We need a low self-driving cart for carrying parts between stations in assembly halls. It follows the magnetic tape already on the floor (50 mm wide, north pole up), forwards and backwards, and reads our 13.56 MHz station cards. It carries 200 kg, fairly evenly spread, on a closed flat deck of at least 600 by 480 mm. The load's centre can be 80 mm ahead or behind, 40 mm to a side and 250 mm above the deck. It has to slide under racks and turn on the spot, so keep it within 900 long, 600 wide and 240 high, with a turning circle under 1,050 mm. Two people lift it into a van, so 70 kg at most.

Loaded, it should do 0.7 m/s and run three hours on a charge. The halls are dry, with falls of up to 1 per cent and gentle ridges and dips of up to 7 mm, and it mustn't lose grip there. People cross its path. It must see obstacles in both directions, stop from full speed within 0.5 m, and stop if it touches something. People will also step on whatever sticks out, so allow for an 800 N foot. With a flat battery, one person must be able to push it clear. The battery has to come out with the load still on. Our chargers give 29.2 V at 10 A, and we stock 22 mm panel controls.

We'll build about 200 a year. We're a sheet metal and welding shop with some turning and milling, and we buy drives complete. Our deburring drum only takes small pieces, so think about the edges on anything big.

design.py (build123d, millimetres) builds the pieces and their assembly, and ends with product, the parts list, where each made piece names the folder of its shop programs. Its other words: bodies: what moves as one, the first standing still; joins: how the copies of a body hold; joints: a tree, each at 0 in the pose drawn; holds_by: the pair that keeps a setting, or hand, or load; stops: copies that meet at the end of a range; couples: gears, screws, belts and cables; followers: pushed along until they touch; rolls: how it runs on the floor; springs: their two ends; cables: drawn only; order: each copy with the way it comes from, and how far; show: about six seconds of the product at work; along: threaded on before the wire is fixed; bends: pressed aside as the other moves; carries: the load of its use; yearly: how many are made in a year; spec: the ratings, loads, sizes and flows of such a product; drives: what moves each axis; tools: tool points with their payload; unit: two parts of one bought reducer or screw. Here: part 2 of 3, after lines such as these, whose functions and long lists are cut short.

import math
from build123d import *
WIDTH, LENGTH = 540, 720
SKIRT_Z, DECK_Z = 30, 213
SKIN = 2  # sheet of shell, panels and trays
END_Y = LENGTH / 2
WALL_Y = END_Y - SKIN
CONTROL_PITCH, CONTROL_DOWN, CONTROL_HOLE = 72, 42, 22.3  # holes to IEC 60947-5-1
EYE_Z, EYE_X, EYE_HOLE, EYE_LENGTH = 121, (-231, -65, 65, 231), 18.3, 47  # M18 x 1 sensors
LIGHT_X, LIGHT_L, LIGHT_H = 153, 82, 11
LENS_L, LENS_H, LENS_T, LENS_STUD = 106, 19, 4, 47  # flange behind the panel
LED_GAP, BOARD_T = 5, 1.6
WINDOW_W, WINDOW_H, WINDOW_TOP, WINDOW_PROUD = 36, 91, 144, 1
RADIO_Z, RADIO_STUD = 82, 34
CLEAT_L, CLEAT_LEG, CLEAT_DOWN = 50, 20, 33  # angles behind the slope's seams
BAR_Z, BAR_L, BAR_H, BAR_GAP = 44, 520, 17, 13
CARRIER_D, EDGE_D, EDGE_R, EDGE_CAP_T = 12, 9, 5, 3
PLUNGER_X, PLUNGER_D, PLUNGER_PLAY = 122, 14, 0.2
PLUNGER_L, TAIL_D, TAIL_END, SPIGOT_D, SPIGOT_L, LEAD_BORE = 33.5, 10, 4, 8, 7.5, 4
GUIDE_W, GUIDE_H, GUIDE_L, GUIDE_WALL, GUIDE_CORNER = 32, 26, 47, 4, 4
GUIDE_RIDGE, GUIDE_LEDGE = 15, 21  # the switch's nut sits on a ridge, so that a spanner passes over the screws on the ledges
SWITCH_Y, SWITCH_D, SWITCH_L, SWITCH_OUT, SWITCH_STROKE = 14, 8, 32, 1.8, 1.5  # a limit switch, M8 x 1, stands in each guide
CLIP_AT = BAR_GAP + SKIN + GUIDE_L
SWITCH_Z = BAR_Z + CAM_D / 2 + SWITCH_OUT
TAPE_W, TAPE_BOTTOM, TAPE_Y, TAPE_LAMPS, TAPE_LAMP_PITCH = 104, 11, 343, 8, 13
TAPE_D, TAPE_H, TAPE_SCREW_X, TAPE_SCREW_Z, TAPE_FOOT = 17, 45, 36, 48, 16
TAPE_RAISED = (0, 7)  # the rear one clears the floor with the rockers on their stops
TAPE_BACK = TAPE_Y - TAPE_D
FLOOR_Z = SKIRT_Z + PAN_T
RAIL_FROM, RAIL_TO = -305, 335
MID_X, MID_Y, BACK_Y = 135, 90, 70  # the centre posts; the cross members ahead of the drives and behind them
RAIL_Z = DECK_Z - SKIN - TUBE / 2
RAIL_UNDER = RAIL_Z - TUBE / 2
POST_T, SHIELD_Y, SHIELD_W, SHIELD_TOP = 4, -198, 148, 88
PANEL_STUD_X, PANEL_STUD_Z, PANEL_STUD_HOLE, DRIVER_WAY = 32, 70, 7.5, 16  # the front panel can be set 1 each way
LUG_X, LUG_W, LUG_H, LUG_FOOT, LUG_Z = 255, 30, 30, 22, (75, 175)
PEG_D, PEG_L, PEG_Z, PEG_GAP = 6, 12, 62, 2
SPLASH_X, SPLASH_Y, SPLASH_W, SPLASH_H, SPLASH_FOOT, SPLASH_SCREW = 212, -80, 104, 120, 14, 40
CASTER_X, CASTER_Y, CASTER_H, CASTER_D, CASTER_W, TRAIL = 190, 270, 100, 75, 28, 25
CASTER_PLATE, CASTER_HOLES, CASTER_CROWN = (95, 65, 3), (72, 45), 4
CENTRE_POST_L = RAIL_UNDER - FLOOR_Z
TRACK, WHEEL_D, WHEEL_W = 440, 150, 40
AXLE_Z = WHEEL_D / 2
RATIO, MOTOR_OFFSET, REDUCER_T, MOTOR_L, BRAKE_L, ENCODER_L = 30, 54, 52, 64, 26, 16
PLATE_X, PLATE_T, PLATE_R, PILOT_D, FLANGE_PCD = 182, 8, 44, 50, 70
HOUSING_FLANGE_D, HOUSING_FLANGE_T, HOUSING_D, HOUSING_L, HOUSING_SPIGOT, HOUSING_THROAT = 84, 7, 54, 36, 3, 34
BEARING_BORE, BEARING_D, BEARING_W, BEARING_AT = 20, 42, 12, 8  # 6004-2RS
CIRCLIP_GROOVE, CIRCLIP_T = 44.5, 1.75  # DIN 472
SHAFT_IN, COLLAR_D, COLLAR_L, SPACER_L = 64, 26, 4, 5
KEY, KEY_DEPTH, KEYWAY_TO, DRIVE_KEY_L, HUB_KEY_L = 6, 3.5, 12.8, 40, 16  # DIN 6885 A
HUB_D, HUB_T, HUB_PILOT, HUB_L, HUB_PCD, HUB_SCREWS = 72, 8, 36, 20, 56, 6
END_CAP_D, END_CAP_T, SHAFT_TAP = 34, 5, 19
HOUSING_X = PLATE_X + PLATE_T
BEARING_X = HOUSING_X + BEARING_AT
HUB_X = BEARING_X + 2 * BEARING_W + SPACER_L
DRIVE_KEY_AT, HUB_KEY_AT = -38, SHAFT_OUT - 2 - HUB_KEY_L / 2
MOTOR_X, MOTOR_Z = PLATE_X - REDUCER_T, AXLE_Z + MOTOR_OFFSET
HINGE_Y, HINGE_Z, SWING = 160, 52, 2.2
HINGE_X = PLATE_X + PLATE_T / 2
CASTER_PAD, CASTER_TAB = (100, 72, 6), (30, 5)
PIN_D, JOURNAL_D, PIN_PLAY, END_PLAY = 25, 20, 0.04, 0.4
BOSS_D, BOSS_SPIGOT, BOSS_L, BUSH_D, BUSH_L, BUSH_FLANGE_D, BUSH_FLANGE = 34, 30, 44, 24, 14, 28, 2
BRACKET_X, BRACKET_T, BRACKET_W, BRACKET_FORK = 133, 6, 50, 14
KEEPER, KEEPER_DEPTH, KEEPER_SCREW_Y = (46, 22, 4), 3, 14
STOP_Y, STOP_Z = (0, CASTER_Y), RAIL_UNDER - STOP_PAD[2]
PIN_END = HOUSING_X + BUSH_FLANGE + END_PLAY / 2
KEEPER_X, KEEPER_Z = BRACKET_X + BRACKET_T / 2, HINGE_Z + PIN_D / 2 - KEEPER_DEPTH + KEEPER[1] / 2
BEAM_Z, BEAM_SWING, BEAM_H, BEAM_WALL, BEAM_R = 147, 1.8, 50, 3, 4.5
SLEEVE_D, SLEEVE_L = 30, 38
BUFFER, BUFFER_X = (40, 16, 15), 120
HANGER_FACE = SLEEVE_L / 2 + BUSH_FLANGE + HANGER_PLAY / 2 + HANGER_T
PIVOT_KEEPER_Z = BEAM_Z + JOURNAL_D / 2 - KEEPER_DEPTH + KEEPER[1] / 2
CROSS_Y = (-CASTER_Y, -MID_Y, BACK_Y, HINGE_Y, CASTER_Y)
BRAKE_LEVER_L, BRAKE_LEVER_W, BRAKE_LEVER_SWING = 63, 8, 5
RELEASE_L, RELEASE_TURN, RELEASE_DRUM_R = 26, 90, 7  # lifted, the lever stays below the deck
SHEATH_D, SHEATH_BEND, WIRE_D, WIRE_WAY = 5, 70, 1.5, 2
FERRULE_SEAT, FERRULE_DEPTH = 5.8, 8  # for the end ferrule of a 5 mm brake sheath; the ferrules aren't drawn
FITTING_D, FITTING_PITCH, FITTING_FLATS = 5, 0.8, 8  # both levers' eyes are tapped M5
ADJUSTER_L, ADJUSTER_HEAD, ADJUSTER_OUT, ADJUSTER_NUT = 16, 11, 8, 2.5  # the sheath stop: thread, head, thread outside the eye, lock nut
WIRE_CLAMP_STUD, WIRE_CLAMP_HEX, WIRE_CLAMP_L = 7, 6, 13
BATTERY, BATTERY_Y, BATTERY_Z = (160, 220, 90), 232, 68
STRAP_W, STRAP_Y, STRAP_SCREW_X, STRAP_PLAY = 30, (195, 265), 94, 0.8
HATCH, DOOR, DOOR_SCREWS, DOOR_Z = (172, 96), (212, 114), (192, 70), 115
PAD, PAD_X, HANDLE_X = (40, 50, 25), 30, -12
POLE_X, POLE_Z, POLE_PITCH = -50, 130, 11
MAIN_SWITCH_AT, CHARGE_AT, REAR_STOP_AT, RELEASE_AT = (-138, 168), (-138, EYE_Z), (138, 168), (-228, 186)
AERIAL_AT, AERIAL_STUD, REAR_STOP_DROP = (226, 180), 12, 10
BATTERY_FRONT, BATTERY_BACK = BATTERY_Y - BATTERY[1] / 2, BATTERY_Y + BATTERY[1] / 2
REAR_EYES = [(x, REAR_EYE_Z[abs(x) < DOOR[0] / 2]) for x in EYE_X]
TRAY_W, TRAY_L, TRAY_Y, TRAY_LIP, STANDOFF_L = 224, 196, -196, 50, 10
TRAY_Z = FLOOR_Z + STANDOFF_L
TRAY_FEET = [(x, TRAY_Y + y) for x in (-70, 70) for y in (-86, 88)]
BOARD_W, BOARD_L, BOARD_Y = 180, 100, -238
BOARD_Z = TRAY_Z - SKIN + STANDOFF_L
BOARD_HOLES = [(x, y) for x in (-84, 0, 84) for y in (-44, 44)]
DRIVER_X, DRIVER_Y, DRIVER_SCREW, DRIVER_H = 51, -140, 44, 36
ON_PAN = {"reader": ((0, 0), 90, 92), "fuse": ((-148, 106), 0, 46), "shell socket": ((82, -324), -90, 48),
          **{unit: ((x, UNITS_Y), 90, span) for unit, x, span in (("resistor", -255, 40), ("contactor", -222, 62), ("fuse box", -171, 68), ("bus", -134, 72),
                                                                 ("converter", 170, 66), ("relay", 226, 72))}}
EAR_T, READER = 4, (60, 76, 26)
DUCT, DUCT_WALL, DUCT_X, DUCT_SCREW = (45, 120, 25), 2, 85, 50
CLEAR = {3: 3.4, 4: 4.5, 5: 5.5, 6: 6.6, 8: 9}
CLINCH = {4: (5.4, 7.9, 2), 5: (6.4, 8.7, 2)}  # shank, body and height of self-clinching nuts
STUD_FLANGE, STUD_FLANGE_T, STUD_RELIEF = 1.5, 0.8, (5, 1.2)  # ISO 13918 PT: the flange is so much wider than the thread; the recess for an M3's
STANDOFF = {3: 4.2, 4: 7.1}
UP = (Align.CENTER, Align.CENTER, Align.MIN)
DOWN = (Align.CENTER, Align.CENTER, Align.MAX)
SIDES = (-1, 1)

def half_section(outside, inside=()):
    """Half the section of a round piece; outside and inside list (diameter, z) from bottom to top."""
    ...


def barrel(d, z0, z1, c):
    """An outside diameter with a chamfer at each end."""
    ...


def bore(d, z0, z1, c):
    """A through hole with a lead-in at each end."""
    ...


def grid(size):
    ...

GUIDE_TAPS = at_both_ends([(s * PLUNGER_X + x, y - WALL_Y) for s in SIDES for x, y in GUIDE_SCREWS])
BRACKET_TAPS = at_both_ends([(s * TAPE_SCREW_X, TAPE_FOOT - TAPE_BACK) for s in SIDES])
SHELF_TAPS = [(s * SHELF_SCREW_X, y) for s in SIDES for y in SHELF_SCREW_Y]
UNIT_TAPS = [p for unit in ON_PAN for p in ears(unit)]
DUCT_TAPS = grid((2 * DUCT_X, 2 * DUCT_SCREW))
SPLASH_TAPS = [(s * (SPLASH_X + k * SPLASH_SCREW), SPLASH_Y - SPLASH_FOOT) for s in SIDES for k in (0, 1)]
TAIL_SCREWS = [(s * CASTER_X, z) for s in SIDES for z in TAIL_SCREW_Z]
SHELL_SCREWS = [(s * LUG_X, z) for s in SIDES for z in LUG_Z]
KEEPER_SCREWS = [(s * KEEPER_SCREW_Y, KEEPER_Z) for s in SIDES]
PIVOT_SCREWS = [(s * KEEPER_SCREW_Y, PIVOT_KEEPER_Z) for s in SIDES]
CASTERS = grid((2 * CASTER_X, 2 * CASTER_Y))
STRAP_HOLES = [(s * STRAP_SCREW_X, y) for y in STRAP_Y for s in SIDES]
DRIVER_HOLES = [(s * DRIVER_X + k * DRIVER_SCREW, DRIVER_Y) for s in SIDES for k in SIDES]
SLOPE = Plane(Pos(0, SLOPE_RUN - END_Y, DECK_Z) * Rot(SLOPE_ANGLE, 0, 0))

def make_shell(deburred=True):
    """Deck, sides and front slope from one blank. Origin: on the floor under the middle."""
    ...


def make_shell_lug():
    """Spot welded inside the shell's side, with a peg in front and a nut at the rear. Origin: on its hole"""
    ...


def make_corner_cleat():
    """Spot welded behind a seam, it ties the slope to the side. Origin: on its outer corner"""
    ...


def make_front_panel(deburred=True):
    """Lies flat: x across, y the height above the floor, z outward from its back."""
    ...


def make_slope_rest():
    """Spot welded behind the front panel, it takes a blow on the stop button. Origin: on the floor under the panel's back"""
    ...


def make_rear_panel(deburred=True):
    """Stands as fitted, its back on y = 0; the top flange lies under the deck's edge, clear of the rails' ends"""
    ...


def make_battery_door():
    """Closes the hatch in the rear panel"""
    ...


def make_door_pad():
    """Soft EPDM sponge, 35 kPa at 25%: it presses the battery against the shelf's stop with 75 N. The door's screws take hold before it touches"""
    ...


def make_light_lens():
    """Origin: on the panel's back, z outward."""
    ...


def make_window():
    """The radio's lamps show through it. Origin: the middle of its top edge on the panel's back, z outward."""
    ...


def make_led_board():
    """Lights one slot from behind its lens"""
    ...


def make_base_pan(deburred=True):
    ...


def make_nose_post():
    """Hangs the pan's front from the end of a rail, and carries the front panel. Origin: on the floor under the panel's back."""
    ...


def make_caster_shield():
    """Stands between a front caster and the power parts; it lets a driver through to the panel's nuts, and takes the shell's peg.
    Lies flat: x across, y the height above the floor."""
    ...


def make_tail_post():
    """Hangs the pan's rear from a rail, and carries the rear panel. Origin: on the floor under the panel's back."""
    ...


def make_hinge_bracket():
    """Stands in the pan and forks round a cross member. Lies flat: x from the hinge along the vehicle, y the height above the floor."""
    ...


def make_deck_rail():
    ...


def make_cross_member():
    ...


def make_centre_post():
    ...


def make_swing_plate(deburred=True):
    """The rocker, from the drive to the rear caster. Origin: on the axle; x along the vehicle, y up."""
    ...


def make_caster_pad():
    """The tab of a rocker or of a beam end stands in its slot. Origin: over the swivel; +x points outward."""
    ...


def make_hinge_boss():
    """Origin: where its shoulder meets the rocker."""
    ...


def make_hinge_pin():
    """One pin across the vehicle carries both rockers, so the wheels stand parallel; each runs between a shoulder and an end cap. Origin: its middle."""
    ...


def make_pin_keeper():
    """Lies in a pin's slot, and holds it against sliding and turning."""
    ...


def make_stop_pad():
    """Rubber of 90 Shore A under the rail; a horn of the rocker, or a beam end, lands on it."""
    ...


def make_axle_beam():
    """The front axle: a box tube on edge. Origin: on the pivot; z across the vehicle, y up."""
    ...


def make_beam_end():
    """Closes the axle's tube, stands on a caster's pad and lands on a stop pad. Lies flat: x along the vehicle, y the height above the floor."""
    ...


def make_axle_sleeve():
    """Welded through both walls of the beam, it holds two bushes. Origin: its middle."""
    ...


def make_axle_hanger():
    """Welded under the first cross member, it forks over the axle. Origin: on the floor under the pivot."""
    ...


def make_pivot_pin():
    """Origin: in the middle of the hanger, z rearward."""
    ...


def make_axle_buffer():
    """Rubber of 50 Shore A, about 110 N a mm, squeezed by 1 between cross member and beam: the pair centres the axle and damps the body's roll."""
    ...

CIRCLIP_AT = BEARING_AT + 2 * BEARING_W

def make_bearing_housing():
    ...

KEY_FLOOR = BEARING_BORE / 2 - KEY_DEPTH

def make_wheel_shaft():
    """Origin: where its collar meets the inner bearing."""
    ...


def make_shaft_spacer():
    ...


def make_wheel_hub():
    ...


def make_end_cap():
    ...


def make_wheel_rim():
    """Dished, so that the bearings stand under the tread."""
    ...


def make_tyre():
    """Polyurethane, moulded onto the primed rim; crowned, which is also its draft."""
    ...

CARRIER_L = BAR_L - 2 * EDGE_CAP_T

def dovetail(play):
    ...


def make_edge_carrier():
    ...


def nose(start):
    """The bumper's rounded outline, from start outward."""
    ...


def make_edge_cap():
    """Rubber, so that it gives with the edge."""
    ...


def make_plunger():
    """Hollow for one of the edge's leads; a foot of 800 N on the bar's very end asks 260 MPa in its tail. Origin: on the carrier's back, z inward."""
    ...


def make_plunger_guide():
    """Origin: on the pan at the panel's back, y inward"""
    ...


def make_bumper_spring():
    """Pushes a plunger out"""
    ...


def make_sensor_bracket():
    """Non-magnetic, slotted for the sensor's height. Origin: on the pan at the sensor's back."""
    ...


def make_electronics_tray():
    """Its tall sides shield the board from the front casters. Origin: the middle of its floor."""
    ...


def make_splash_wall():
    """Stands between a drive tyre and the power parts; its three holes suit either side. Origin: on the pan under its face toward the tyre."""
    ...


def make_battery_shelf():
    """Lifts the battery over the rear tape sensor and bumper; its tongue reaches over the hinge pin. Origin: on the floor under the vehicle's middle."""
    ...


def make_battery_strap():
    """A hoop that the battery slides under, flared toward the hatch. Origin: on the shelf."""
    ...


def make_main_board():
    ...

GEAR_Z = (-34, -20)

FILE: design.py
BRAKE_AT, ENCODER_AT = -REDUCER_T - MOTOR_L, -REDUCER_T - MOTOR_L - BRAKE_L
YOKE_AT = BRAKE_AT - 14


def make_reducer_case():
    with BuildPart() as case:
        with BuildSketch() as outline:
            Circle(45)
            Rectangle(90, MOTOR_OFFSET + 42, align=(Align.CENTER, Align.MIN))
            fillet(outline.vertices().group_by(Axis.Y)[-1], 8)
        extrude(amount=-REDUCER_T)
        Cylinder(PILOT_D / 2 - 0.02, 2.5, align=UP)
        Hole(15.1)
        with Locations((0, 0, GEAR_Z[0] - 0.5)):
            Cylinder(41.5, GEAR_Z[1] - GEAR_Z[0] + 1, align=UP, mode=Mode.SUBTRACT)
        with Locations((0, MOTOR_OFFSET, GEAR_Z[1])):
            Cylinder(13.5, REDUCER_T, align=DOWN, mode=Mode.SUBTRACT)
        with PolarLocations(FLANGE_PCD / 2, 4, 45):
            Hole(3, 15)
    return case.part


def make_reducer_output():
    """The hollow shaft with its last wheel, without teeth and idler stages"""
    with BuildPart() as output:
        revolve(half_section([(30, 1 - REDUCER_T), (30, GEAR_Z[0]), (80, GEAR_Z[0]), (80, GEAR_Z[1]), (30, GEAR_Z[1]), (30, 2)], bore(BEARING_BORE, 1 - REDUCER_T, 2, 0.5)), Axis.Z)
        Box(KEYWAY_TO, KEY, 3 * REDUCER_T, align=(Align.MIN, Align.CENTER, Align.CENTER), mode=Mode.SUBTRACT)
    return output.part


def make_motor_stator():
    with BuildPart() as stator:
        with BuildSketch(Plane.XY.offset(-REDUCER_T)):
            RectangleRounded(80, 80, 6)
        extrude(amount=-8)
        with BuildSketch(Plane.XY.offset(-REDUCER_T)):
            RegularPolygon(38, 8, major_radius=False, rotation=22.5)
        extrude(amount=-MOTOR_L)
        with Locations(*[(x, y, -REDUCER_T - 8) for x, y in grid((66.5, 66.5))]):
            Cylinder(5, 6, align=DOWN)
        with Locations((0, 44, -REDUCER_T - 28)):  # terminal box
            Box(28, 14, 28)
            Cylinder(6, 24, align=DOWN)
        with Locations((0, 0, -REDUCER_T - 9)):
            Cylinder(20.5, 46, align=DOWN, mode=Mode.SUBTRACT)
        Hole(6.1)
    return stator.part


def make_motor_rotor():
    with BuildPart() as rotor:
        revolve(half_section([(12, ENCODER_AT - 10), (12, -REDUCER_T - 54), (40, -REDUCER_T - 54), (40, -REDUCER_T - 10), (12, -REDUCER_T - 10),
                              (12, GEAR_Z[0]), (26, GEAR_Z[0]), (26, GEAR_Z[1] - 1)]), Axis.Z)
    return rotor.part


def make_motor_brake():
    with BuildPart() as brake:
        revolve(half_section([(62, ENCODER_AT), (66, ENCODER_AT + 2), (66, BRAKE_AT - 9), (58, BRAKE_AT - 9), (58, BRAKE_AT - 5), (66, BRAKE_AT - 5), (66, BRAKE_AT)],
                             [(12.2, ENCODER_AT), (12.2, BRAKE_AT)]), Axis.Z)
        with Locations(*[Pos(0, s * 33, YOKE_AT) * Rot(90, 0, 0) for s in SIDES]):
            Cylinder(2.05, 12, mode=Mode.SUBTRACT)
    return brake.part


def make_brake_lever():
    """The brake's hand release: 12 N at its eye, toward the encoder, lift the armature; the brake's springs bring it back."""
    with BuildPart() as lever:
        with BuildSketch(Plane.XY.offset(YOKE_AT)):
            Circle(36.5)
            with Locations((-5, 0)):
                Rectangle(40, 80, align=(Align.MAX, Align.CENTER), mode=Mode.SUBTRACT)
            Rectangle(BRAKE_LEVER_L + 6, 10, align=(Align.MIN, Align.CENTER))
            Circle(34, mode=Mode.SUBTRACT)
        extrude(amount=BRAKE_LEVER_W / 2, both=True)
        with Locations(*[Pos(0, s * 32, YOKE_AT) * Rot(90, 0, 0) for s in SIDES]):
            Cylinder(2, 8)
        with Locations((BRAKE_LEVER_L, 0, YOKE_AT)):
            Hole(FITTING_D / 2)
    return lever.part


def make_motor_encoder():
    with BuildPart() as encoder:
        revolve(half_section([(42, ENCODER_AT - ENCODER_L), (46, ENCODER_AT - ENCODER_L + 2), (46, ENCODER_AT)]), Axis.Z)
        with Locations((0, -25, ENCODER_AT - ENCODER_L / 2)):
            Box(16, 10, 10)
        with Locations((0, 0, ENCODER_AT)):
            Hole(6.1, 11)
    return encoder.part


# ======== Bought: casters. Origin: on the floor under the swivel.

def make_caster_plate():
    with BuildPart() as plate:
        with BuildSketch(Plane.XY.offset(CASTER_H)):
            RectangleRounded(*CASTER_PLATE[:2], 6)
            with Locations(*grid(CASTER_HOLES)):
                Circle(CLEAR[8] / 2, mode=Mode.SUBTRACT)
        extrude(amount=-CASTER_PLATE[2])
        revolve(half_section([(20, 80), (20, 82), (12, 82), (12, 91), (56, 91), (56, CASTER_H - 1)]), Axis.Z)
    return plate.part


def make_caster_fork():
    with BuildPart() as fork:
        with BuildSketch(Plane.YZ):
            Polygon((-22, 86), (-22, 76), (TRAIL - 11, 31), (TRAIL, 26), (TRAIL + 11, 31), (TRAIL + 11, 45), (24, 86), align=None)
        extrude(amount=CASTER_W / 2 + 3.5, both=True)
        with Locations((0, 0, 82.1)):
            Box(CASTER_W + 1, 100, 80, align=DOWN, mode=Mode.SUBTRACT)
        revolve(half_section([(48, 85), (56, 88), (56, 91)]), Axis.Z)
        Hole(6.05)
        with Locations(Pos(0, TRAIL, CASTER_D / 2) * Rot(0, 90, 0)):
            Cylinder(4, CASTER_W + 10)
        with BuildSketch(*[Plane((s * (CASTER_W / 2 + 3.5), TRAIL, CASTER_D / 2), z_dir=(s, 0, 0)) for s in SIDES]):
            RegularPolygon(7.5, 6)
        extrude(amount=5)
    return fork.part


def make_caster_wheel():
    """Crowned, so that it swivels without scrubbing."""
    shoulder, side = CASTER_D / 2 - CASTER_CROWN, CASTER_W / 2
    with BuildPart() as wheel:
        with BuildSketch(Plane.XZ):
            with BuildLine():
                Polyline((shoulder, side), (0, side), (0, -side), (shoulder, -side))
                ThreePointArc((shoulder, -side), (CASTER_D / 2, 0), (shoulder, side))
            make_face()
        revolve(axis=Axis.Z)
        for z in (-CASTER_W / 2, CASTER_W / 2 - 4):
            revolve(half_section([(54, z), (54, z + 4)], [(24, z), (24, z + 4)]), Axis.Z, mode=Mode.SUBTRACT)
        Hole(4.05)
    return wheel.part


# ======== Bought: controls and sensors. Origin: on the panel's face, z outward.

CONTROL_DEPTH, START_STROKE, STOP_STROKE = 42, 3, 4
STEM = [(0, -22), (7, -22), (7, -18), (5, -18)]  # (radius, z) of the foot that keeps a cap or knob in its body


def control_body(bezel, height, well, floor, stroke):
    """A 22 mm control's body: terminals, M22 x 1 barrel, and a bezel with a well for what moves."""
    with BuildPart() as body:
        revolve(half_section([(20, -CONTROL_DEPTH), (20, -14), (22, -13), (22, 0), (bezel, 0), (bezel, height - 1), (bezel - 2, height)]), Axis.Z)
        revolve(half_section([(14.2, -22.1 - stroke), (14.2, -18), (10.2, -18), (10.2, floor), (well, floor), (well, height)]), Axis.Z, mode=Mode.SUBTRACT)
    return body.part


def make_start_body():
    return control_body(26, 4, 16.2, -8, START_STROKE)


def make_start_cap():
    with BuildPart() as cap:
        with BuildSketch(Plane.XZ):
            with BuildLine():
                Polyline((0, 15), *STEM, (5, -5), (8, -5), (8, 7), (15.5, 7), (15.5, 11))
                TangentArc((0, 15), (15.5, 11), tangent=(1, 0))
            make_face()
        revolve(axis=Axis.Z)
    return cap.part


def make_selector_body():
    return control_body(30, 14, 24.2, 6, 0)


def make_selector_knob():
    with BuildPart() as knob:
        revolve(half_section([*((2 * r, z) for r, z in STEM[1:]), (10, 6), (24, 6), (24, 15)]), Axis.Z)
        with BuildSketch(Plane.XZ):
            Polygon((-8, 15), (8, 15), (3.5, 18), (2.5, 27), (-2.5, 27), (-3.5, 18), align=None)
        extrude(amount=12, both=True)
        Cylinder(12, 60, mode=Mode.INTERSECT)
    return knob.part


def make_stop_body(drop=0):
    return control_body(29, 17 - drop, 18.2, 2 - drop, STOP_STROKE)


def make_stop_cap(drop=0):
    lowered = lambda *points: [(r, z - drop) for r, z in points]
    with BuildPart() as cap:
        with BuildSketch(Plane.XZ):
            with BuildLine():
                Polyline(*lowered((11, 29), (10, 28.5), (0, 28.5)), *STEM, *lowered((5, 6), (9, 6), (9, 21), (19, 21), (21, 22.5), (21, 25)))
                RadiusArc(*lowered((11, 29), (21, 25)), 25)
            make_face()
        revolve(axis=Axis.Z)
    return cap.part


def make_release_control():
    """A Bowden cable control with a drum and a detent at each end. The wire is led out at the back, where the sheath bears in a seat of the case"""
    with BuildPart() as case:
        add(control_body(28, 4, 16.2, 0, 0))
        with Locations((0, 0, -CONTROL_DEPTH)):
            Cylinder(FERRULE_SEAT / 2, FERRULE_DEPTH, align=UP, mode=Mode.SUBTRACT)
    return case.part


def make_release_lever():
    """It lies flat on the rear panel and has to be lifted, which nothing does that the vehicle runs into or brushes past.
    A hand reaches it from the side or from above when the rear bumper stands against a wall"""
    with BuildPart() as lever:
        revolve(half_section([*((2 * r, z) for r, z in STEM[1:]), (10, 0), (16, 0), (16, 13)]), Axis.Z)
        with BuildSketch(Plane.XY.offset(5)):
            with Locations((RELEASE_L / 2 - 2.5, 0)):
                SlotOverall(RELEASE_L + 5, 10)
        extrude(amount=8)
    return lever.part


def make_sheath_stop():
    """A barrel adjuster in the left brake lever's eye: it takes the sheath's thrust, and lets the wire through. It is locked at 0.6 of free play,
    with both rockers pushed outward, so the control reaches its second detent before the levers run out of travel. Origin: under its head"""
    with BuildPart() as stop:
        with BuildSketch():
            RegularPolygon(FITTING_FLATS / 2, 6, major_radius=False)
        extrude(amount=ADJUSTER_HEAD)
        Cylinder(FITTING_D / 2, ADJUSTER_L, align=DOWN)
        chamfer(stop.edges().sort_by(Axis.Z)[0], 0.5)
        with Locations((0, 0, ADJUSTER_HEAD)):
            CounterBoreHole(WIRE_WAY / 2, FERRULE_SEAT / 2, FERRULE_DEPTH)
    return stop.part


def make_wire_clamp():
    """Screwed into the right brake lever's eye; its cap nut closes a collet on the wire. Origin: on the lever's outboard face"""
    with BuildPart() as clamp:
        revolve(half_section(barrel(FITTING_D, -WIRE_CLAMP_STUD, WIRE_CLAMP_L, 0.5)), Axis.Z)
        with BuildSketch(Plane.XY, Plane.XY.offset(WIRE_CLAMP_L - WIRE_CLAMP_HEX)):
            RegularPolygon(FITTING_FLATS / 2, 6, major_radius=False)
        extrude(amount=WIRE_CLAMP_HEX)
        Hole(WIRE_D / 2)
    return clamp.part


def make_bumper_switch():
    """Origin: on its nose, z up"""
    with BuildPart() as switch:
        revolve(half_section([(SWITCH_D - 1, 0), (SWITCH_D, 0.5), (SWITCH_D, SWITCH_L - 6), (6, SWITCH_L - 5), (6, SWITCH_L)]), Axis.Z)
        revolve(half_section([(4.1, 0), (4.1, 4), (5.6, 4), (5.6, 6 + SWITCH_STROKE)]), Axis.Z, mode=Mode.SUBTRACT)
    return switch.part


def make_switch_tip():
    """The switch's ball-ended plunger"""
    with BuildPart() as tip:
        revolve(half_section([(4, -SWITCH_OUT), (4, 4), (5.4, 4), (5.4, 6)]), Axis.Z)
        fillet(tip.edges().filter_by(GeomType.CIRCLE).sort_by(Axis.Z)[0], 1.8)
    return tip.part


def make_aerial():
    """A flat aerial outside the steel, with the rear panel as its ground plane"""
    with BuildPart() as aerial:
        revolve(half_section([(AERIAL_STUD, -12), (AERIAL_STUD, 0), (36, 0), (34, 14)]), Axis.Z)
        fillet(aerial.edges().filter_by(GeomType.CIRCLE).sort_by(Axis.Z)[-1], 5)
    return aerial.part


def make_obstacle_sensor():
    """Sender and receiver lie to each side of an upright divider."""
    with BuildPart() as sensor:
        revolve(half_section([(12, -EYE_LENGTH), (16, 6 - EYE_LENGTH), (18, 7 - EYE_LENGTH), (18, 0), (20.5, 0), (20.5, 1.5)]), Axis.Z)
        with BuildSketch(Plane.XY.offset(1.5)):
            Circle(8.5)
            Rectangle(1.5, 20, mode=Mode.SUBTRACT)
        extrude(amount=-0.8, mode=Mode.SUBTRACT)
    return sensor.part


def make_main_switch():
    """In the rear panel"""
    with BuildPart() as switch:
        revolve(half_section([(40, -32), (40, -SKIN), (22, -SKIN), (22, 5)]), Axis.Z)
        with Locations(*[(0, s * 10, -32) for s in SIDES]):
            Cylinder(4, 8, align=DOWN)
        revolve(half_section([(16.2, -10.1), (16.2, -5.9), (12.2, -5.9), (12.2, 5)]), Axis.Z, mode=Mode.SUBTRACT)
    return switch.part


def make_main_knob():
    """Low enough to stay behind the pushed-in bumper"""
    with BuildPart() as knob:
        revolve(half_section([(16, -10), (16, -6), (12, -6), (12, 5.5), (20, 5.5), (20, 7)]), Axis.Z)
        with Locations((0, 0, 7)):
            Box(5, 19, 8, align=UP)
    return knob.part


def make_charge_socket():
    """Plus, minus and the pilot lie deep in three holes, out of a finger's reach"""
    with BuildPart() as socket:
        revolve(half_section([(18, -24), (18, -14), (22, -13), (22, 0), (28, 0), (28, 3), (22, 3), (22, 10)]), Axis.Z)
        with BuildSketch(Plane.XY.offset(10)):
            with Locations((-4, 0), (4, 0), (0, -5), (0, 11)):
                Circle(1.6)
        extrude(amount=-10, mode=Mode.SUBTRACT)
    return socket.part


def make_tape_sensor():
    """Origin: on the floor under the middle of its back; its lamps look to -y."""
    with BuildPart() as sensor:
        with Locations((0, 0, TAPE_BOTTOM)):
            Box(TAPE_W, TAPE_D, TAPE_H, align=(Align.CENTER, Align.MAX, Align.MIN))
        with Locations(Pos(0, -TAPE_D, TAPE_BOTTOM + 4) * Rot(90, 0, 0)):
            with GridLocations(TAPE_LAMP_PITCH, 0, TAPE_LAMPS, 1):
                Hole(1.2, 1)
        with Locations(*[Pos(s * TAPE_SCREW_X, 0, TAPE_SCREW_Z) * Rot(-90, 0, 0) for s in SIDES]):
            Hole(2, 9)
        with Locations(Pos(0, 0, TAPE_SCREW_Z) * Rot(-90, 0, 0)):
            Cylinder(4, 4, align=UP)
    return sensor.part


def make_contact_edge():
    with BuildPart() as edge:
        with BuildSketch():
            add(nose(CARRIER_D))
            Polygon(*dovetail(0.1), align=None)
            with Locations((CARRIER_D + EDGE_D / 2 - 0.5, 0)):
                RectangleRounded(EDGE_D - 2, BAR_H - 5, 3, mode=Mode.SUBTRACT)
        extrude(amount=CARRIER_L / 2, both=True)
    return edge.part


# ======== Bought: electrics

def make_radio():
    """Origin: on the panel's back, y up, z outward; the aerial's socket stands on top."""
    with BuildPart() as radio:
        with Locations((0, 0, -3)):
            Box(54, 30, 18, align=DOWN)
        with Locations(*[(s * (RADIO_STUD - 2), 0, 0) for s in SIDES]):
            Box(16, 14, 8, align=DOWN)
        with Locations(Pos(0, 15, -10) * Rot(-90, 0, 0)):
            Cylinder(4.5, 10, align=UP)
        with Locations(*[(s * RADIO_STUD, 0) for s in SIDES]):
            CounterBoreHole(CLEAR[3] / 2, STUD_RELIEF[0] / 2, STUD_RELIEF[1])
    return radio.part


def cased(span, size, terminals=(), below=0):
    """A cased unit with two ears span apart along x; terminals: (x, y, width, depth, height) on its top."""
    with BuildPart() as unit:
        with BuildSketch():
            RectangleRounded(span + 10, min(size[1], 30), 3)
        extrude(amount=EAR_T)
        with BuildSketch(Plane.XY.offset(-below)):
            RectangleRounded(*size[:2], 2)
        extrude(amount=size[2])
        for x, y, *block in terminals:
            with Locations((x, y, size[2] - below)):
                Box(*block, align=UP)
        with Locations(*[(s * span / 2, 0) for s in SIDES]):
            Hole(CLEAR[4] / 2)
    return unit.part


def make_motor_driver():
    return cased(2 * DRIVER_SCREW, (78, 64, DRIVER_H - 8), [(0, 24, 72, 12, 8), (0, -26, 30, 8, 8), *[(0, y, 70, 2, 6) for y in range(-16, 15, 6)]])


def make_card_reader():
    return cased(ON_PAN["reader"][2], (READER[1], READER[0], READER[2]), [(-20, 0, 12, 12, 4)], below=8)


def make_fuse_holder():
    return cased(ON_PAN["fuse"][2], (36, 44, 22), [(0, 15, 32, 10, 6), (-9, -1, 14, 12, 6), (9, -1, 14, 12, 6), (0, -16, 32, 8, 6)])


def make_contactor():
    return cased(ON_PAN["contactor"][2], (50, 42, 46), [(-14, 8, 12, 20, 8), (14, 8, 12, 20, 8), (0, -15, 12, 8, 8)])


def make_converter():
    return cased(ON_PAN["converter"][2], (54, 44, 22), [(s * 18, 0, 10, 24, 6) for s in SIDES])


def make_bus_block():
    return cased(ON_PAN["bus"][2], (60, 34, 16), [(0, s * 9, 56, 12, 10) for s in SIDES])


def make_fuse_box():
    return cased(ON_PAN["fuse box"][2], (56, 34, 24), [(0, s * 9, 52, 12, 6) for s in SIDES])


def make_precharge_resistor():
    return cased(ON_PAN["resistor"][2], (28, 16, 14), [(s * 10, 0, 6, 6, 4) for s in SIDES])


def make_safety_relay():
    return cased(ON_PAN["relay"][2], (62, 36, 60), [(0, s * 11, 60, 10, 8) for s in SIDES])


def make_shell_socket():
    return cased(ON_PAN["shell socket"][2], (36, 22, 20), [(10, 0, 12, 14, 12)])


def make_shell_plug():
    with BuildPart() as plug:
        Box(18, 18, 22, align=UP)
        with Locations((0, 10, 12)):
            Box(6, 3, 14)
    return plug.part


def make_cable_duct():
    with BuildPart() as duct:
        Box(*DUCT, align=UP)
        with Locations((0, 0, DUCT_WALL)):
            Box(DUCT[0] - 2 * DUCT_WALL, DUCT[1], DUCT[2] - 2 * DUCT_WALL, align=UP, mode=Mode.SUBTRACT)
            Box(28, *DUCT[1:], align=UP, mode=Mode.SUBTRACT)
        with Locations((0, 0, 8)):
            with GridLocations(0, 15, 1, 7):
                Box(DUCT[0], 5, DUCT[2], align=UP, mode=Mode.SUBTRACT)
        with Locations(*[(0, s * DUCT_SCREW) for s in SIDES]):
            Hole(CLEAR[4] / 2)
    return duct.part


def plug_outline(plane, grow=0):
    """The polarised nose of a two-pole XT90 plug."""
    x, y, cut = 5.5 + grow, 10.5 + grow, 3.5
    with BuildSketch(plane) as outline:
        Polygon((-x, -y), (x, -y), (x, y - cut), (x - cut, y), (cut - x, y), (-x, y - cut), align=None)
    return outline.sketch


def make_battery():
    with BuildPart() as battery:
        Box(*BATTERY, align=UP)
        fillet(battery.edges(), 4)
        extrude(plug_outline(Plane((POLE_X, BATTERY[1] / 2, POLE_Z - BATTERY_Z), x_dir=(1, 0, 0), z_dir=(0, -1, 0))), 12, mode=Mode.SUBTRACT)
        with BuildSketch(Plane((HANDLE_X, BATTERY[1] / 2, BATTERY[2] / 2), x_dir=(0, 1, 0), z_dir=(1, 0, 0))):  # the loop that it is pulled out by
            RectangleRounded(30, 80, 10)
            RectangleRounded(26, 76, 8, mode=Mode.SUBTRACT)
        extrude(amount=8, both=True)
    return battery.part


def make_battery_plug():
    with BuildPart() as plug:
        extrude(plug_outline(Plane.XZ, 0.03), 11)
        Box(18, 14, 26, align=(Align.CENTER, Align.MIN, Align.CENTER))
    return plug.part


# ======== Standard parts

def ring(d, outside, height):
    with BuildPart() as part:
        Cylinder(outside / 2, height, align=UP)
        Hole(d / 2)
    return part.part


def weld_stud(d, length):
    with BuildPart() as part:
        Cylinder(d / 2, length, align=UP)
        Cylinder((d + STUD_FLANGE) / 2, STUD_FLANGE_T, align=UP)
    return part.part


def screw(d, length, button=True):
    """ISO 7380 button head, or ISO 4762 cap head."""
    head, high, key = {3: (5.7, 1.65, 2), 4: (7.6, 2.2, 2.5), 5: (9.5, 2.75, 3), 6: (10.5, 3.3, 4), 8: (14, 4.4, 5)}[d] if button else \
        {4: (7, 4, 3), 6: (10, 6, 5), 8: (13, 8, 6)}[d]
    crown = [(head, 0.15 * high), (0.88 * head, 0.45 * high), (1.2 * key, high)] if button else [(head, 0.9 * high), (0.9 * head, high)]
    with BuildPart() as part:
        revolve(half_section([(0.8 * d, -length), (d, 0.1 * d - length), (d, 0), (head, 0), *crown]), Axis.Z)
        with BuildSketch(Plane.XY.offset(high)):
            RegularPolygon(key / 2, 6, major_radius=False)
        extrude(amount=-0.55 * high, mode=Mode.SUBTRACT)
    return part.part


def nut(d, flats, high, collar=0):
    with BuildPart() as part:
        with BuildSketch():
            RegularPolygon(flats / 2, 6, major_radius=False)
        extrude(amount=high)
        if collar:
            Cylinder(0.45 * flats, high + collar, align=UP)
        Hole(d / 2)
    return part.part


def make_stud_nut():
    """DIN 6926 M5"""
    with BuildPart() as part:
        add(nut(5, 8, 5, 2.1))
        revolve(half_section([(11.8, 0), (11.8, 1), (8, 2)], [(5, 0), (5, 2)]), Axis.Z)
    return part.part


def make_shell_peg():
    """A pin with a tapered nose, projection welded to its lug by the head."""
    with BuildPart() as peg:
        revolve(half_section([(PEG_D / 2, -PEG_L), (PEG_D, 4 - PEG_L), (PEG_D, SKIN), (2 * PEG_D, SKIN), (2 * PEG_D, SKIN + 2)]), Axis.Z)
    return peg.part


def clinch_nut(d):
    shank, body, high = CLINCH[d]
    with BuildPart() as part:
        revolve(half_section([(shank, -0.9), (shank, 0), (body, 0), (body, high)], [(d, -0.9), (d, high)]), Axis.Z)
    return part.part


def clip(d, outside, t, gap):
    """An open ring, its gap toward +x."""
    with BuildPart() as part:
        with BuildSketch():
            Circle(outside / 2)
            Circle(d / 2, mode=Mode.SUBTRACT)
            Rectangle(outside, gap, align=(Align.MIN, Align.CENTER), mode=Mode.SUBTRACT)
        extrude(amount=t)
    return part.part


def key(length):
    with BuildPart() as part:
        with BuildSketch(Plane.YZ.offset(KEY_FLOOR)):
            SlotOverall(length, KEY, rotation=90)
        extrude(amount=KEY)
    return part.part

def make_hinge_bush():
    with BuildPart() as bush:
        revolve(half_section([(BUSH_D - 0.8, -BUSH_L), (BUSH_D + 0.04, 0.8 - BUSH_L), (BUSH_D + 0.04, 0), (BUSH_FLANGE_D, 0), (BUSH_FLANGE_D, BUSH_FLANGE)],
                             bore(JOURNAL_D, -BUSH_L, BUSH_FLANGE, 0.5)), Axis.Z)
    return bush.part


# ======== Places

def axle(s, x, y=0, z=AXLE_Z):
    """On side s, x from the middle: z points outward and y up."""
    return Location(Plane((s * x, y, z), x_dir=(0, s, 0), z_dir=(s, 0, 0)))


def front(x, z, y=END_Y):
    """At the front, y from the middle: z points outward and y up."""
    return Location(Plane((x, -y, z), x_dir=(1, 0, 0), z_dir=(0, -1, 0)))


def rear(x, z, y=END_Y):
    return Location(Plane((x, y, z), x_dir=(-1, 0, 0), z_dir=(0, 1, 0)))


def control(k):
    return Location(SLOPE) * Pos(k * CONTROL_PITCH, -CONTROL_DOWN)


def lug_place(x, y, z):
    """Its flange looks to the rear."""
    return Location(Plane((x, y, z), x_dir=(math.copysign(1, x), 0, 0), z_dir=(0, -1, 0)))


def on_pan(unit):
    (x, y), turn, _ = ON_PAN[unit]
    return Pos(x, y, FLOOR_Z) * Rot(0, 0, turn)


def circle(pcd, count):
    return [Rot(0, 0, 180 / count + k * 360 / count) * Pos(pcd / 2, 0) for k in range(count)]


FLIP = Rot(180, 0, 0)
ENDS = (Rot(0, 0, 0), Rot(0, 0, 180))
BAR = Location(Plane((0, -END_Y - BAR_GAP, BAR_Z), x_dir=(0, -1, 0), z_dir=(-1, 0, 0)))
PLUNGERS = [e * Location(Plane((s * PLUNGER_X, -END_Y - BAR_GAP, BAR_Z), x_dir=(0, 0, -1), z_dir=(0, 1, 0))) for e in ENDS for s in SIDES]
EYES = [*(front(x, EYE_Z) for x in EYE_X), *(rear(x, z) for x, z in REAR_EYES)]
LIGHTS = [front(s * LIGHT_X, EYE_Z, WALL_Y) for s in SIDES]
LIGHT_STUDS = [p * Pos(s * LENS_STUD, 0) * FLIP for p in LIGHTS for s in SIDES]
RADIO_STUDS = [front(s * RADIO_STUD, RADIO_Z, WALL_Y) * FLIP for s in SIDES]
PANEL_STUDS = [front(s * CASTER_X + k * PANEL_STUD_X, PANEL_STUD_Z, WALL_Y) * FLIP for s in SIDES for k in SIDES]
REAR_LUGS = [lug_place(x, WALL_Y, z) for x, z in SHELL_SCREWS]
FRONT_LUGS = [lug_place(s * LUG_X, SHIELD_Y - POST_T / 2 - PEG_GAP, PEG_Z) for s in SIDES]
GUIDES = [e * Pos(s * PLUNGER_X, -WALL_Y, FLOOR_Z) for e in ENDS for s in SIDES]
SWITCHES = [p * Pos(0, SWITCH_Y, SWITCH_Z - FLOOR_Z) for p in GUIDES]
CASTER_BOLTS = [(x + i, y + j) for x, y in CASTERS for i, j in grid(CASTER_HOLES)]
CAPPED_ENDS = [*(axle(s, HUB_X + HUB_L) for s in SIDES), *(axle(s, PIN_END, HINGE_Y, HINGE_Z) for s in SIDES)]
BRAKES = [axle(s, PLATE_X, 0, MOTOR_Z) * Rot(0, 0, 180 * (s < 0)) for s in SIDES]  # both levers point to the rear
LEVER_EYES = [axle(s, PLATE_X + YOKE_AT + BRAKE_LEVER_W / 2, BRAKE_LEVER_L, MOTOR_Z) for s in SIDES]  # on their outboard faces
SHEATH_STOP = LEVER_EYES[0] * Pos(0, 0, ADJUSTER_OUT)
SHELL_PLUG = on_pan("shell socket") * Pos(-7, 0, 20)

if __name__ == "__main__":
    nose_post, shield, centre_post, rail, cross = make_nose_post(), make_caster_shield(), make_centre_post(), make_deck_rail(), make_cross_member()
    lug, cleat, rest = make_shell_lug(), make_corner_cleat(), make_slope_rest()
    plate, caster_pad, boss, bush, hinge_bracket = make_swing_plate(), make_caster_pad(), make_hinge_boss(), make_hinge_bush(), make_hinge_bracket()
    beam_end, buffer, keeper, brake_lever = make_beam_end(), make_axle_buffer(), make_pin_keeper(), make_brake_lever()
    tail_post, stop_pad, splash_wall, peg, bumper_switch, switch_tip = make_tail_post(), make_stop_pad(), make_splash_wall(), make_shell_peg(), make_bumper_switch(), make_switch_tip()
    housing, shaft, spacer, hub, end_cap, rim, tyre = make_bearing_housing(), make_wheel_shaft(), make_shaft_spacer(), make_wheel_hub(), make_end_cap(), make_wheel_rim(), make_tyre()
    reducer, output, stator, rotor, brake, encoder = make_reducer_case(), make_reducer_output(), make_motor_stator(), make_motor_rotor(), make_motor_brake(), make_motor_encoder()
    caster_plate, caster_fork, caster_wheel = make_caster_plate(), make_caster_fork(), make_caster_wheel()
    carrier, edge, edge_cap, plunger, guide, bumper_spring = make_edge_carrier(), make_contact_edge(), make_edge_cap(), make_plunger(), make_plunger_guide(), make_bumper_spring()
    eye, lens, led_board, tape, bracket, driver, duct, strap = make_obstacle_sensor(), make_light_lens(), make_led_board(), make_tape_sensor(), make_sensor_bracket(), make_motor_driver(), make_cable_duct(), make_battery_strap()
    m3x6, m4x6, m4x8, m4x10, m4x16, m5x10, m6x12, m8x20 = (screw(*size) for size in ((3, 6), (4, 6), (4, 8), (4, 10), (4, 16), (5, 10), (6, 12), (8, 20)))
    cap4x25, cap6x25, cap8x20 = screw(4, 25, False), screw(6, 25, False), screw(8, 20, False)
    nut3, nut5, nut8, thin8, nut18, nut22 = nut(3, 5.5, 2.4, 1.6), make_stud_nut(), nut(8, 13, 6.8, 2.4), nut(SWITCH_D, 13, 4), nut(18, 24, 4), nut(22, 27, 4)
    clinch4, clinch5, stud3, stud5 = clinch_nut(4), clinch_nut(5), weld_stud(3, 16), weld_stud(5, 12)
    inner_ring, outer_ring, circlip = ring(BEARING_BORE, 27, BEARING_W), ring(27.6, BEARING_D, BEARING_W), clip(37, CIRCLIP_GROOVE, CIRCLIP_T, 8)
    tail_clip, drive_key, hub_key = clip(7, 14, 0.9, 5.8), key(DRIVE_KEY_L), key(HUB_KEY_L)
    board_post, tray_post, led_spacer = ring(3, STANDOFF[3], STANDOFF_L), ring(4, STANDOFF[4], STANDOFF_L), ring(3.2, 6, LED_GAP)
    assembly = Compound(children=[
        Pos(0, 0, SKIRT_Z) * make_base_pan(),  # Base pan-1
        *[Pos(s * CASTER_X, -WALL_Y) * nose_post for s in SIDES],  # Nose post
        *[front(s * CASTER_X, 0, -SHIELD_Y) * shield for s in SIDES],  # Caster shield
        *[Pos(s * MID_X, -MID_Y, FLOOR_Z + CENTRE_POST_L / 2) * centre_post for s in SIDES],  # Centre post
        *[axle(1, s * BRACKET_X, HINGE_Y, 0) * hinge_bracket for s in SIDES],  # Hinge bracket
        *[Pos(s * CASTER_X, WALL_Y) * tail_post for s in SIDES],  # Tail post
        *[Pos(s * CASTER_X, (RAIL_FROM + RAIL_TO) / 2, RAIL_Z) * Rot(90, 0, 0) * rail for s in SIDES],  # Deck rail
        *[axle(1, 0, y, RAIL_Z) * cross for y in CROSS_Y],  # Cross member
        Pos(0, -CASTER_Y) * make_axle_hanger(),  # Axle hanger-1
        Location() * make_shell(),  # Shell-1
        *[Location(SLOPE) * Pos(s * (WIDTH / 2 - SKIN), -CLEAT_DOWN, -SKIN) * Rot(0, 0, 180 * (s < 0)) * cleat for s in SIDES],  # Corner cleat
        *[p * lug for p in REAR_LUGS + FRONT_LUGS],  # Shell lug
        *[p * Pos(0, 0, SKIN) * clinch5 for p in REAR_LUGS],  # Lug nut
        *[p * peg for p in FRONT_LUGS],  # Shell peg
        *[rear(x, z) * m5x10 for x, z in SHELL_SCREWS],  # Shell screw
        control(-1) * make_start_body(),  # Start button-1
        control(-1) * make_start_cap(),  # Start cap-1
        control(0) * make_selector_body(),  # Selector-1
        control(0) * make_selector_knob(),  # Selector knob-1
        control(1) * make_stop_body(),  # Stop button-1
        control(1) * make_stop_cap(),  # Stop cap-1
        *[p * nut22 for p in [*(control(k) * Pos(0, 0, -SKIN) * FLIP for k in (-1, 0, 1)), rear(*MAIN_SWITCH_AT),
                               *(rear(*at, WALL_Y) * FLIP for at in (CHARGE_AT, REAR_STOP_AT, RELEASE_AT))]],  # Panel nut
        front(0, 0, WALL_Y) * make_front_panel(),  # Front panel-1
        *[Pos(s * CONTROL_PITCH, -WALL_Y) * rest for s in SIDES],  # Slope rest
        Pos(0, WALL_Y) * make_rear_panel(),  # Rear panel-1
        *[rear(x, z) * m5x10 for x, z in TAIL_SCREWS],  # Panel screw
        *[p * stud5 for p in PANEL_STUDS],  # Panel stud
        *[p * Pos(0, 0, POST_T) * nut5 for p in PANEL_STUDS],  # Stud nut
        *[p * eye for p in EYES],  # Obstacle sensor
        *[p * Pos(0, 0, -SKIN) * FLIP * nut18 for p in EYES],  # Sensor nut
        front(0, WINDOW_TOP, WALL_Y) * make_window(),  # Window-1
        *[p * lens for p in LIGHTS],  # Light lens
        *[p * stud3 for p in LIGHT_STUDS + RADIO_STUDS],  # Small stud
        *[p * Pos(0, 0, LENS_T) * led_spacer for p in LIGHT_STUDS],  # LED spacer
        *[p * Pos(0, 0, -LENS_T - LED_GAP - BOARD_T) * led_board for p in LIGHTS],  # LED board
        *[p * Pos(0, 0, LENS_T + LED_GAP + BOARD_T) * nut3 for p in LIGHT_STUDS],  # LED nut
        front(0, RADIO_Z, WALL_Y) * make_radio(),  # Radio-1
        *[p * Pos(0, 0, 8) * nut3 for p in RADIO_STUDS],  # Radio nut
        rear(*MAIN_SWITCH_AT) * make_main_switch(),  # Main switch-1
        rear(*MAIN_SWITCH_AT) * make_main_knob(),  # Main knob-1
        rear(*CHARGE_AT) * make_charge_socket(),  # Charge socket-1
        rear(*REAR_STOP_AT) * make_stop_body(REAR_STOP_DROP),  # Rear stop-1
        rear(*REAR_STOP_AT) * make_stop_cap(REAR_STOP_DROP),  # Rear stop cap-1
        rear(*RELEASE_AT) * make_release_control(),  # Release control-1
        rear(*RELEASE_AT) * make_release_lever(),  # Release lever-1
        rear(*AERIAL_AT) * make_aerial(),  # Aerial-1
        rear(*AERIAL_AT, WALL_Y) * FLIP * nut(AERIAL_STUD, 15, 3),  # Aerial nut-1
        rear(0, DOOR_Z) * make_battery_door(),  # Battery door-1
        rear(PAD_X, DOOR_Z) * FLIP * make_door_pad(),  # Door pad-1
        *[rear(x, DOOR_Z + z, WALL_Y) * FLIP * clinch4 for x, z in grid(DOOR_SCREWS)],  # Door nut
        *[rear(x, DOOR_Z + z, END_Y + SKIN) * m4x16 for x, z in grid(DOOR_SCREWS)],  # Door screw
        *[e * BAR * carrier for e in ENDS],  # Edge carrier
        *[e * BAR * edge for e in ENDS],  # Contact edge
        *[e * BAR * Pos(0, 0, -s * (BAR_L - EDGE_CAP_T) / 2) * edge_cap for e in ENDS for s in SIDES],  # Edge cap
        *[p * plunger for p in PLUNGERS],  # Plunger
        *[p * Pos(0, 0, PLUNGER_L) * bumper_spring for p in PLUNGERS],  # Bumper spring
        *[p * Pos(0, 0, CLIP_AT) * tail_clip for p in PLUNGERS],  # Plunger clip
        *[p * guide for p in GUIDES],  # Plunger guide
        *[Pos(x, y, FLOOR_Z + GUIDE_LEDGE) * cap4x25 for x, y in GUIDE_TAPS],  # Guide screw
        *[p * bumper_switch for p in SWITCHES],  # Bumper switch
        *[p * switch_tip for p in SWITCHES],  # Switch tip
        *[p * Pos(0, SWITCH_Y, GUIDE_H) * thin8 for p in GUIDES],  # Switch nut
        *[e * Pos(0, -TAPE_BACK, z) * tape for e, z in zip(ENDS, TAPE_RAISED)],  # Tape sensor
        *[e * Pos(0, -TAPE_BACK, FLOOR_Z) * bracket for e in ENDS],  # Sensor bracket
        *[e * front(s * TAPE_SCREW_X, TAPE_SCREW_Z + z, TAPE_BACK - SKIN) * FLIP * m4x8 for e, z in zip(ENDS, TAPE_RAISED) for s in SIDES],  # Tape screw
        *[Pos(x, y, FLOOR_Z + SKIN) * m4x6 for x, y in BRACKET_TAPS],  # Bracket screw
        *[Pos(x, y) * caster_plate for x, y in CASTERS],  # Caster plate
        *[Pos(x, y) * caster_fork for x, y in CASTERS],  # Caster fork
        *[axle(1, x, y + TRAIL, CASTER_D / 2) * caster_wheel for x, y in CASTERS],  # Caster wheel
        *[Pos(x, y, CASTER_H - CASTER_PLATE[2]) * FLIP * cap8x20 for x, y in CASTER_BOLTS],  # Caster bolt
        *[Pos(x, y, CASTER_H + CASTER_PAD[2]) * nut8 for x, y in CASTER_BOLTS],  # Caster nut
        *[axle(1, s * HINGE_X) * plate for s in SIDES],  # Swing plate
        *[Pos(x, y, CASTER_H) * Rot(0, 0, 180 * (x < 0)) * caster_pad for x, y in CASTERS],  # Caster pad
        *[axle(s, PLATE_X, HINGE_Y, HINGE_Z) * boss for s in SIDES],  # Hinge boss
        *[axle(k, k * s * (HOUSING_X - BOSS_L / 2) + BOSS_L / 2, HINGE_Y, HINGE_Z) * bush for s in SIDES for k in SIDES],  # Hinge bush
        axle(1, 0, HINGE_Y, HINGE_Z) * make_hinge_pin(),  # Hinge pin-1
        axle(1, KEEPER_X, HINGE_Y, KEEPER_Z) * keeper,  # Pin keeper-1
        *[axle(1, KEEPER_X + KEEPER[2], HINGE_Y + y, z) * m5x10 for y, z in KEEPER_SCREWS],  # Keeper screw
        axle(1, 0, -CASTER_Y, BEAM_Z) * make_axle_beam(),  # Axle beam-1
        *[axle(1, s * HINGE_X, -CASTER_Y, 0) * beam_end for s in SIDES],  # Beam end
        rear(0, BEAM_Z, -CASTER_Y) * make_axle_sleeve(),  # Axle sleeve-1
        *[p * bush for p in (front(0, BEAM_Z, CASTER_Y + SLEEVE_L / 2), rear(0, BEAM_Z, SLEEVE_L / 2 - CASTER_Y))],  # Hinge bush
        rear(0, BEAM_Z, -CASTER_Y) * make_pivot_pin(),  # Pivot pin-1
        rear(0, PIVOT_KEEPER_Z, HANGER_FACE - CASTER_Y) * keeper,  # Pin keeper-2
        *[rear(x, z, HANGER_FACE + KEEPER[2] - CASTER_Y) * m5x10 for x, z in PIVOT_SCREWS],  # Keeper screw
        *[Pos(s * BUFFER_X, -CASTER_Y, RAIL_UNDER - BUFFER[2]) * buffer for s in SIDES],  # Axle buffer
        *[Pos(s * CASTER_X, y, STOP_Z) * stop_pad for s in SIDES for y in (*STOP_Y, -CASTER_Y)],  # Stop pad
        *[axle(s, PLATE_X) * reducer for s in SIDES],  # Reducer case
        *[axle(s, PLATE_X) * output for s in SIDES],  # Reducer output
        *[axle(s, PLATE_X, 0, MOTOR_Z) * stator for s in SIDES],  # Motor stator
        *[axle(s, PLATE_X, 0, MOTOR_Z) * rotor for s in SIDES],  # Motor rotor
        *[p * brake for p in BRAKES],  # Motor brake
        *[p * brake_lever for p in BRAKES],  # Brake lever
        SHEATH_STOP * make_sheath_stop(),  # Sheath stop-1
        LEVER_EYES[0] * nut(FITTING_D, FITTING_FLATS, ADJUSTER_NUT),  # Adjuster nut-1
        LEVER_EYES[1] * make_wire_clamp(),  # Wire clamp-1
        *[axle(s, PLATE_X, 0, MOTOR_Z) * encoder for s in SIDES],  # Motor encoder
        *[axle(s, HOUSING_X) * housing for s in SIDES],  # Bearing housing
        *[axle(s, HOUSING_X + HOUSING_FLANGE_T) * p * cap6x25 for s in SIDES for p in circle(FLANGE_PCD, 4)],  # Housing screw
        *[axle(s, BEARING_X + k * BEARING_W) * outer_ring for s in SIDES for k in (0, 1)],  # Bearing outer ring
        *[axle(s, BEARING_X + k * BEARING_W) * inner_ring for s in SIDES for k in (0, 1)],  # Bearing inner ring
        *[axle(s, HOUSING_X + CIRCLIP_AT) * circlip for s in SIDES],  # Circlip
        *[axle(s, BEARING_X) * shaft for s in SIDES],  # Wheel shaft
        *[axle(s, BEARING_X + DRIVE_KEY_AT) * drive_key for s in SIDES],  # Drive key
        *[axle(s, BEARING_X + HUB_KEY_AT) * hub_key for s in SIDES],  # Hub key
        *[axle(s, HUB_X - SPACER_L) * spacer for s in SIDES],  # Shaft spacer
        *[axle(s, HUB_X) * hub for s in SIDES],  # Wheel hub
        *[p * end_cap for p in CAPPED_ENDS],  # End cap
        *[p * Pos(0, 0, END_CAP_T) * m8x20 for p in CAPPED_ENDS],  # End screw
        *[axle(s, TRACK / 2) * rim for s in SIDES],  # Wheel rim
        *[axle(s, TRACK / 2) * tyre for s in SIDES],  # Tyre
        *[axle(s, (TRACK + WHEEL_W) / 2) * p * m6x12 for s in SIDES for p in circle(HUB_PCD, HUB_SCREWS)],  # Wheel screw
        Pos(0, TRAY_Y, TRAY_Z) * make_electronics_tray(),  # Electronics tray-1
        *[Pos(x, y, TRAY_Z) * FLIP * tray_post for x, y in TRAY_FEET],  # Tray standoff
        *[Pos(x, y, SKIRT_Z) * FLIP * m4x10 for x, y in TRAY_FEET],  # Tray screw
        *[Pos(x, y + BOARD_Y, TRAY_Z - SKIN) * board_post for x, y in BOARD_HOLES],  # Board standoff
        Pos(0, BOARD_Y, BOARD_Z) * make_main_board(),  # Main board-1
        *[Pos(x, y + BOARD_Y, BOARD_Z + BOARD_T) * m3x6 for x, y in BOARD_HOLES],  # Board screw
        *[Pos(s * DRIVER_X, DRIVER_Y, TRAY_Z) * driver for s in SIDES],  # Motor driver
        *[Pos(x, y, TRAY_Z - SKIN) * FLIP * clinch4 for x, y in DRIVER_HOLES],  # Driver nut
        *[Pos(x, y, TRAY_Z + EAR_T) * m4x8 for x, y in DRIVER_HOLES],  # Driver screw
        on_pan("reader") * make_card_reader(),  # Card reader-1
        on_pan("fuse") * make_fuse_holder(),  # Fuse holder-1
        on_pan("contactor") * make_contactor(),  # Contactor-1
        on_pan("converter") * make_converter(),  # Converter-1
        on_pan("bus") * make_bus_block(),  # Bus block-1
        on_pan("fuse box") * make_fuse_box(),  # Fuse box-1
        on_pan("resistor") * make_precharge_resistor(),  # Precharge resistor-1
        on_pan("relay") * make_safety_relay(),  # Safety relay-1
        on_pan("shell socket") * make_shell_socket(),  # Shell socket-1
        SHELL_PLUG * make_shell_plug(),  # Shell plug-1
        *[Pos(s * DUCT_X, 0, FLOOR_Z) * duct for s in SIDES],  # Cable duct
        *[Pos(x, y, FLOOR_Z + DUCT_WALL) * m4x6 for x, y in DUCT_TAPS],  # Duct screw
        *[Pos(x, y, FLOOR_Z + EAR_T) * m4x8 for x, y in UNIT_TAPS],  # Unit screw
        *[Pos(s * SPLASH_X, SPLASH_Y, FLOOR_Z) * splash_wall for s in SIDES],  # Splash wall
        *[Pos(x, y, FLOOR_Z + SKIN) * m4x6 for x, y in SPLASH_TAPS],  # Wall screw
        Location() * make_battery_shelf(),  # Battery shelf-1
        *[Pos(x, y, FLOOR_Z + SKIN) * m4x6 for x, y in SHELF_TAPS],  # Shelf screw
        *[Pos(0, y, BATTERY_Z) * strap for y in STRAP_Y],  # Battery strap
        *[Pos(x, y, BATTERY_Z - SKIN) * FLIP * clinch4 for x, y in STRAP_HOLES],  # Strap nut
        *[Pos(x, y, BATTERY_Z + SKIN) * m4x8 for x, y in STRAP_HOLES],  # Strap screw
        Pos(0, BATTERY_Y, BATTERY_Z) * make_battery(),  # Battery-1
        Pos(POLE_X, BATTERY_BACK, POLE_Z) * make_battery_plug(),  # Battery plug-1
    ])


# ======== The product

def names(piece, count, lot=0):
    """The lot-th run of count copies of a piece."""
    return [f"{piece}-{lot * count + k + 1}" for k in range(count)]


def each(lot, *pieces):
    """One side's or one end's copies; a piece with several to the side is (name, count)."""
    return [copy for piece in pieces for copy in names(*(piece if isinstance(piece, tuple) else (piece, 1)), lot)]


def made(name, material, finish, **more):
    return {name: {"folder": name.lower().replace(" ", "_"), "material": material, "finish": finish, **more}}


def bought(name, what, finish=None, grams=None, **more):
    return {name: {"bought": what, **({"finish": finish} if finish else {}), **({"grams": grams} if grams else {}), **more}}


def thread(male, d, pitch, z0, z1, x=0, y=0):
    return {"male": male, "d": d, "pitch": pitch, "from": [x, y, z0], "to": [x, y, z1]}


def put(copies, way=None, travel=30):
    return {"put": [copies] if isinstance(copies, str) else copies, **({"from": list(way), "travel": travel} if way else {})}


def by_way(copies, *moves):
    """The moves lead from the copies' place outward."""
    return {**put(copies), "path": list(moves)}


def group(name, steps, way, travel):
    return [{"group": name, "steps": steps}, put("@" + name, way, travel)]


ABOVE, BELOW, AHEAD, BEHIND, LEFT, RIGHT = (0, 0, 1), (0, 0, -1), (0, -1, 0), (0, 1, 0), (-1, 0, 0), (1, 0, 0)
NORMAL = tuple(SLOPE.z_dir)
SIDE_NAMES, END_NAMES, CASTER_NAMES = ("left", "right"), ("front", "rear"), ("front left", "rear left", "front right", "rear right")
GREY, PANEL_GREY, FRAME_BLACK = "#4b4f57 paint", "#6b707a paint", "#1e1f22 paint"
GEARMOTOR = ("brushless motor 24 V 150 W 3000 rpm with Hall sensors, 24 V 7 W spring brake of 0.6 N m with varistor, hand release and armature switch, "
             "1000-line encoder and sealed hollow-shaft gearbox 30:1")
CASTER = "swivel castor 75 mm, crowned polyurethane tread, double ball race, 100 kg"
START, SELECTOR = "push button 22 mm, green, 2 NO, 24 V 3 A", "selector switch 22 mm, three positions, 24 V 3 A"
STOP_BUTTON, MAIN_SWITCH = "emergency stop button 22 mm, latching, 2 NC, 24 V 3 A", "battery isolator switch 32 V 50 A"
REAR_STOP, RELEASE = "low emergency stop button 22 mm, latching, 2 NC, 24 V 3 A", "Bowden cable control lever, 22 mm panel mount, 11 mm stroke, two detents, 1 NC contact 24 V 1 A"
LIMIT_SWITCH = "limit switch M8 x 1 with ball plunger, 1 NC, opens at 0.6 mm and 3 N, 24 V 1 A"
SHELL_CONNECTOR = "keyed latching connector, 12 poles, 5 A"
BARREL = [thread(True, 22, 1, -13, 0)]
SOCKET_SCREWS = names("Unit screw", 2, list(ON_PAN).index("shell socket"))
CROSS_MEMBERS = names("Cross member", len(CROSS_Y))
CASTER_MOUNT = ("Caster pad", "Caster plate", ("Caster bolt", 4), ("Caster nut", 4))

def drive_steps(k):
    """One drive is built and tested on the bench, then slides onto the hinge pin from its side."""
    one = lambda *pieces: each(k, *pieces)
    s = SIDES[k]
    out, inward, key_side = (s, 0, 0), (-s, 0, 0), (0, s, 0)
    bearings = zip(one(("Bearing outer ring", 2)), one(("Bearing inner ring", 2)))
    bushes = one(("Hinge bush", 2))
    fitting = group("adjuster", [put("Sheath stop-1"), put("Adjuster nut-1", inward, 20)], out, 20) if s < 0 else [put("Wire clamp-1", out, 20)]
    steps = [put(one("Swing plate")), put(one("Hinge boss"), inward, 40), put(each(2 * k + 1, "Caster pad"), BELOW), put(bushes[0], LEFT), put(bushes[1], RIGHT),
             *group(f"{SIDE_NAMES[k]} spindle", [put(one("Bearing housing")), *[put(list(rings), out, 40) for rings in bearings], put(one("Circlip"), out, 15),
                                                 put(one("Wheel shaft"), inward, 70), put(one("Drive key"), key_side, 15)], out, 70),
             put(one("Reducer case", "Reducer output", "Motor stator", "Motor rotor", "Motor brake", "Brake lever", "Motor encoder"), inward, 60),
             put(one(("Housing screw", 4)), out, 40), *fitting, put(one("Shaft spacer"), out, 30), put(one("Hub key"), key_side, 15),
             put(one("Wheel hub"), out), put(one("End cap"), out), put(one("End screw"), out),
             *group(f"{SIDE_NAMES[k]} tyred wheel", [put(one("Wheel rim")), {"put": one("Tyre"), "in_place": "poured"}], out, 60),  # moulded on
             put(one(("Wheel screw", 6)), out)]
    return [*group(f"{SIDE_NAMES[k]} drive", steps, out, 260), put(each(k + 2, "End cap"), out, 90), put(each(k + 2, "End screw"), out, 90)]
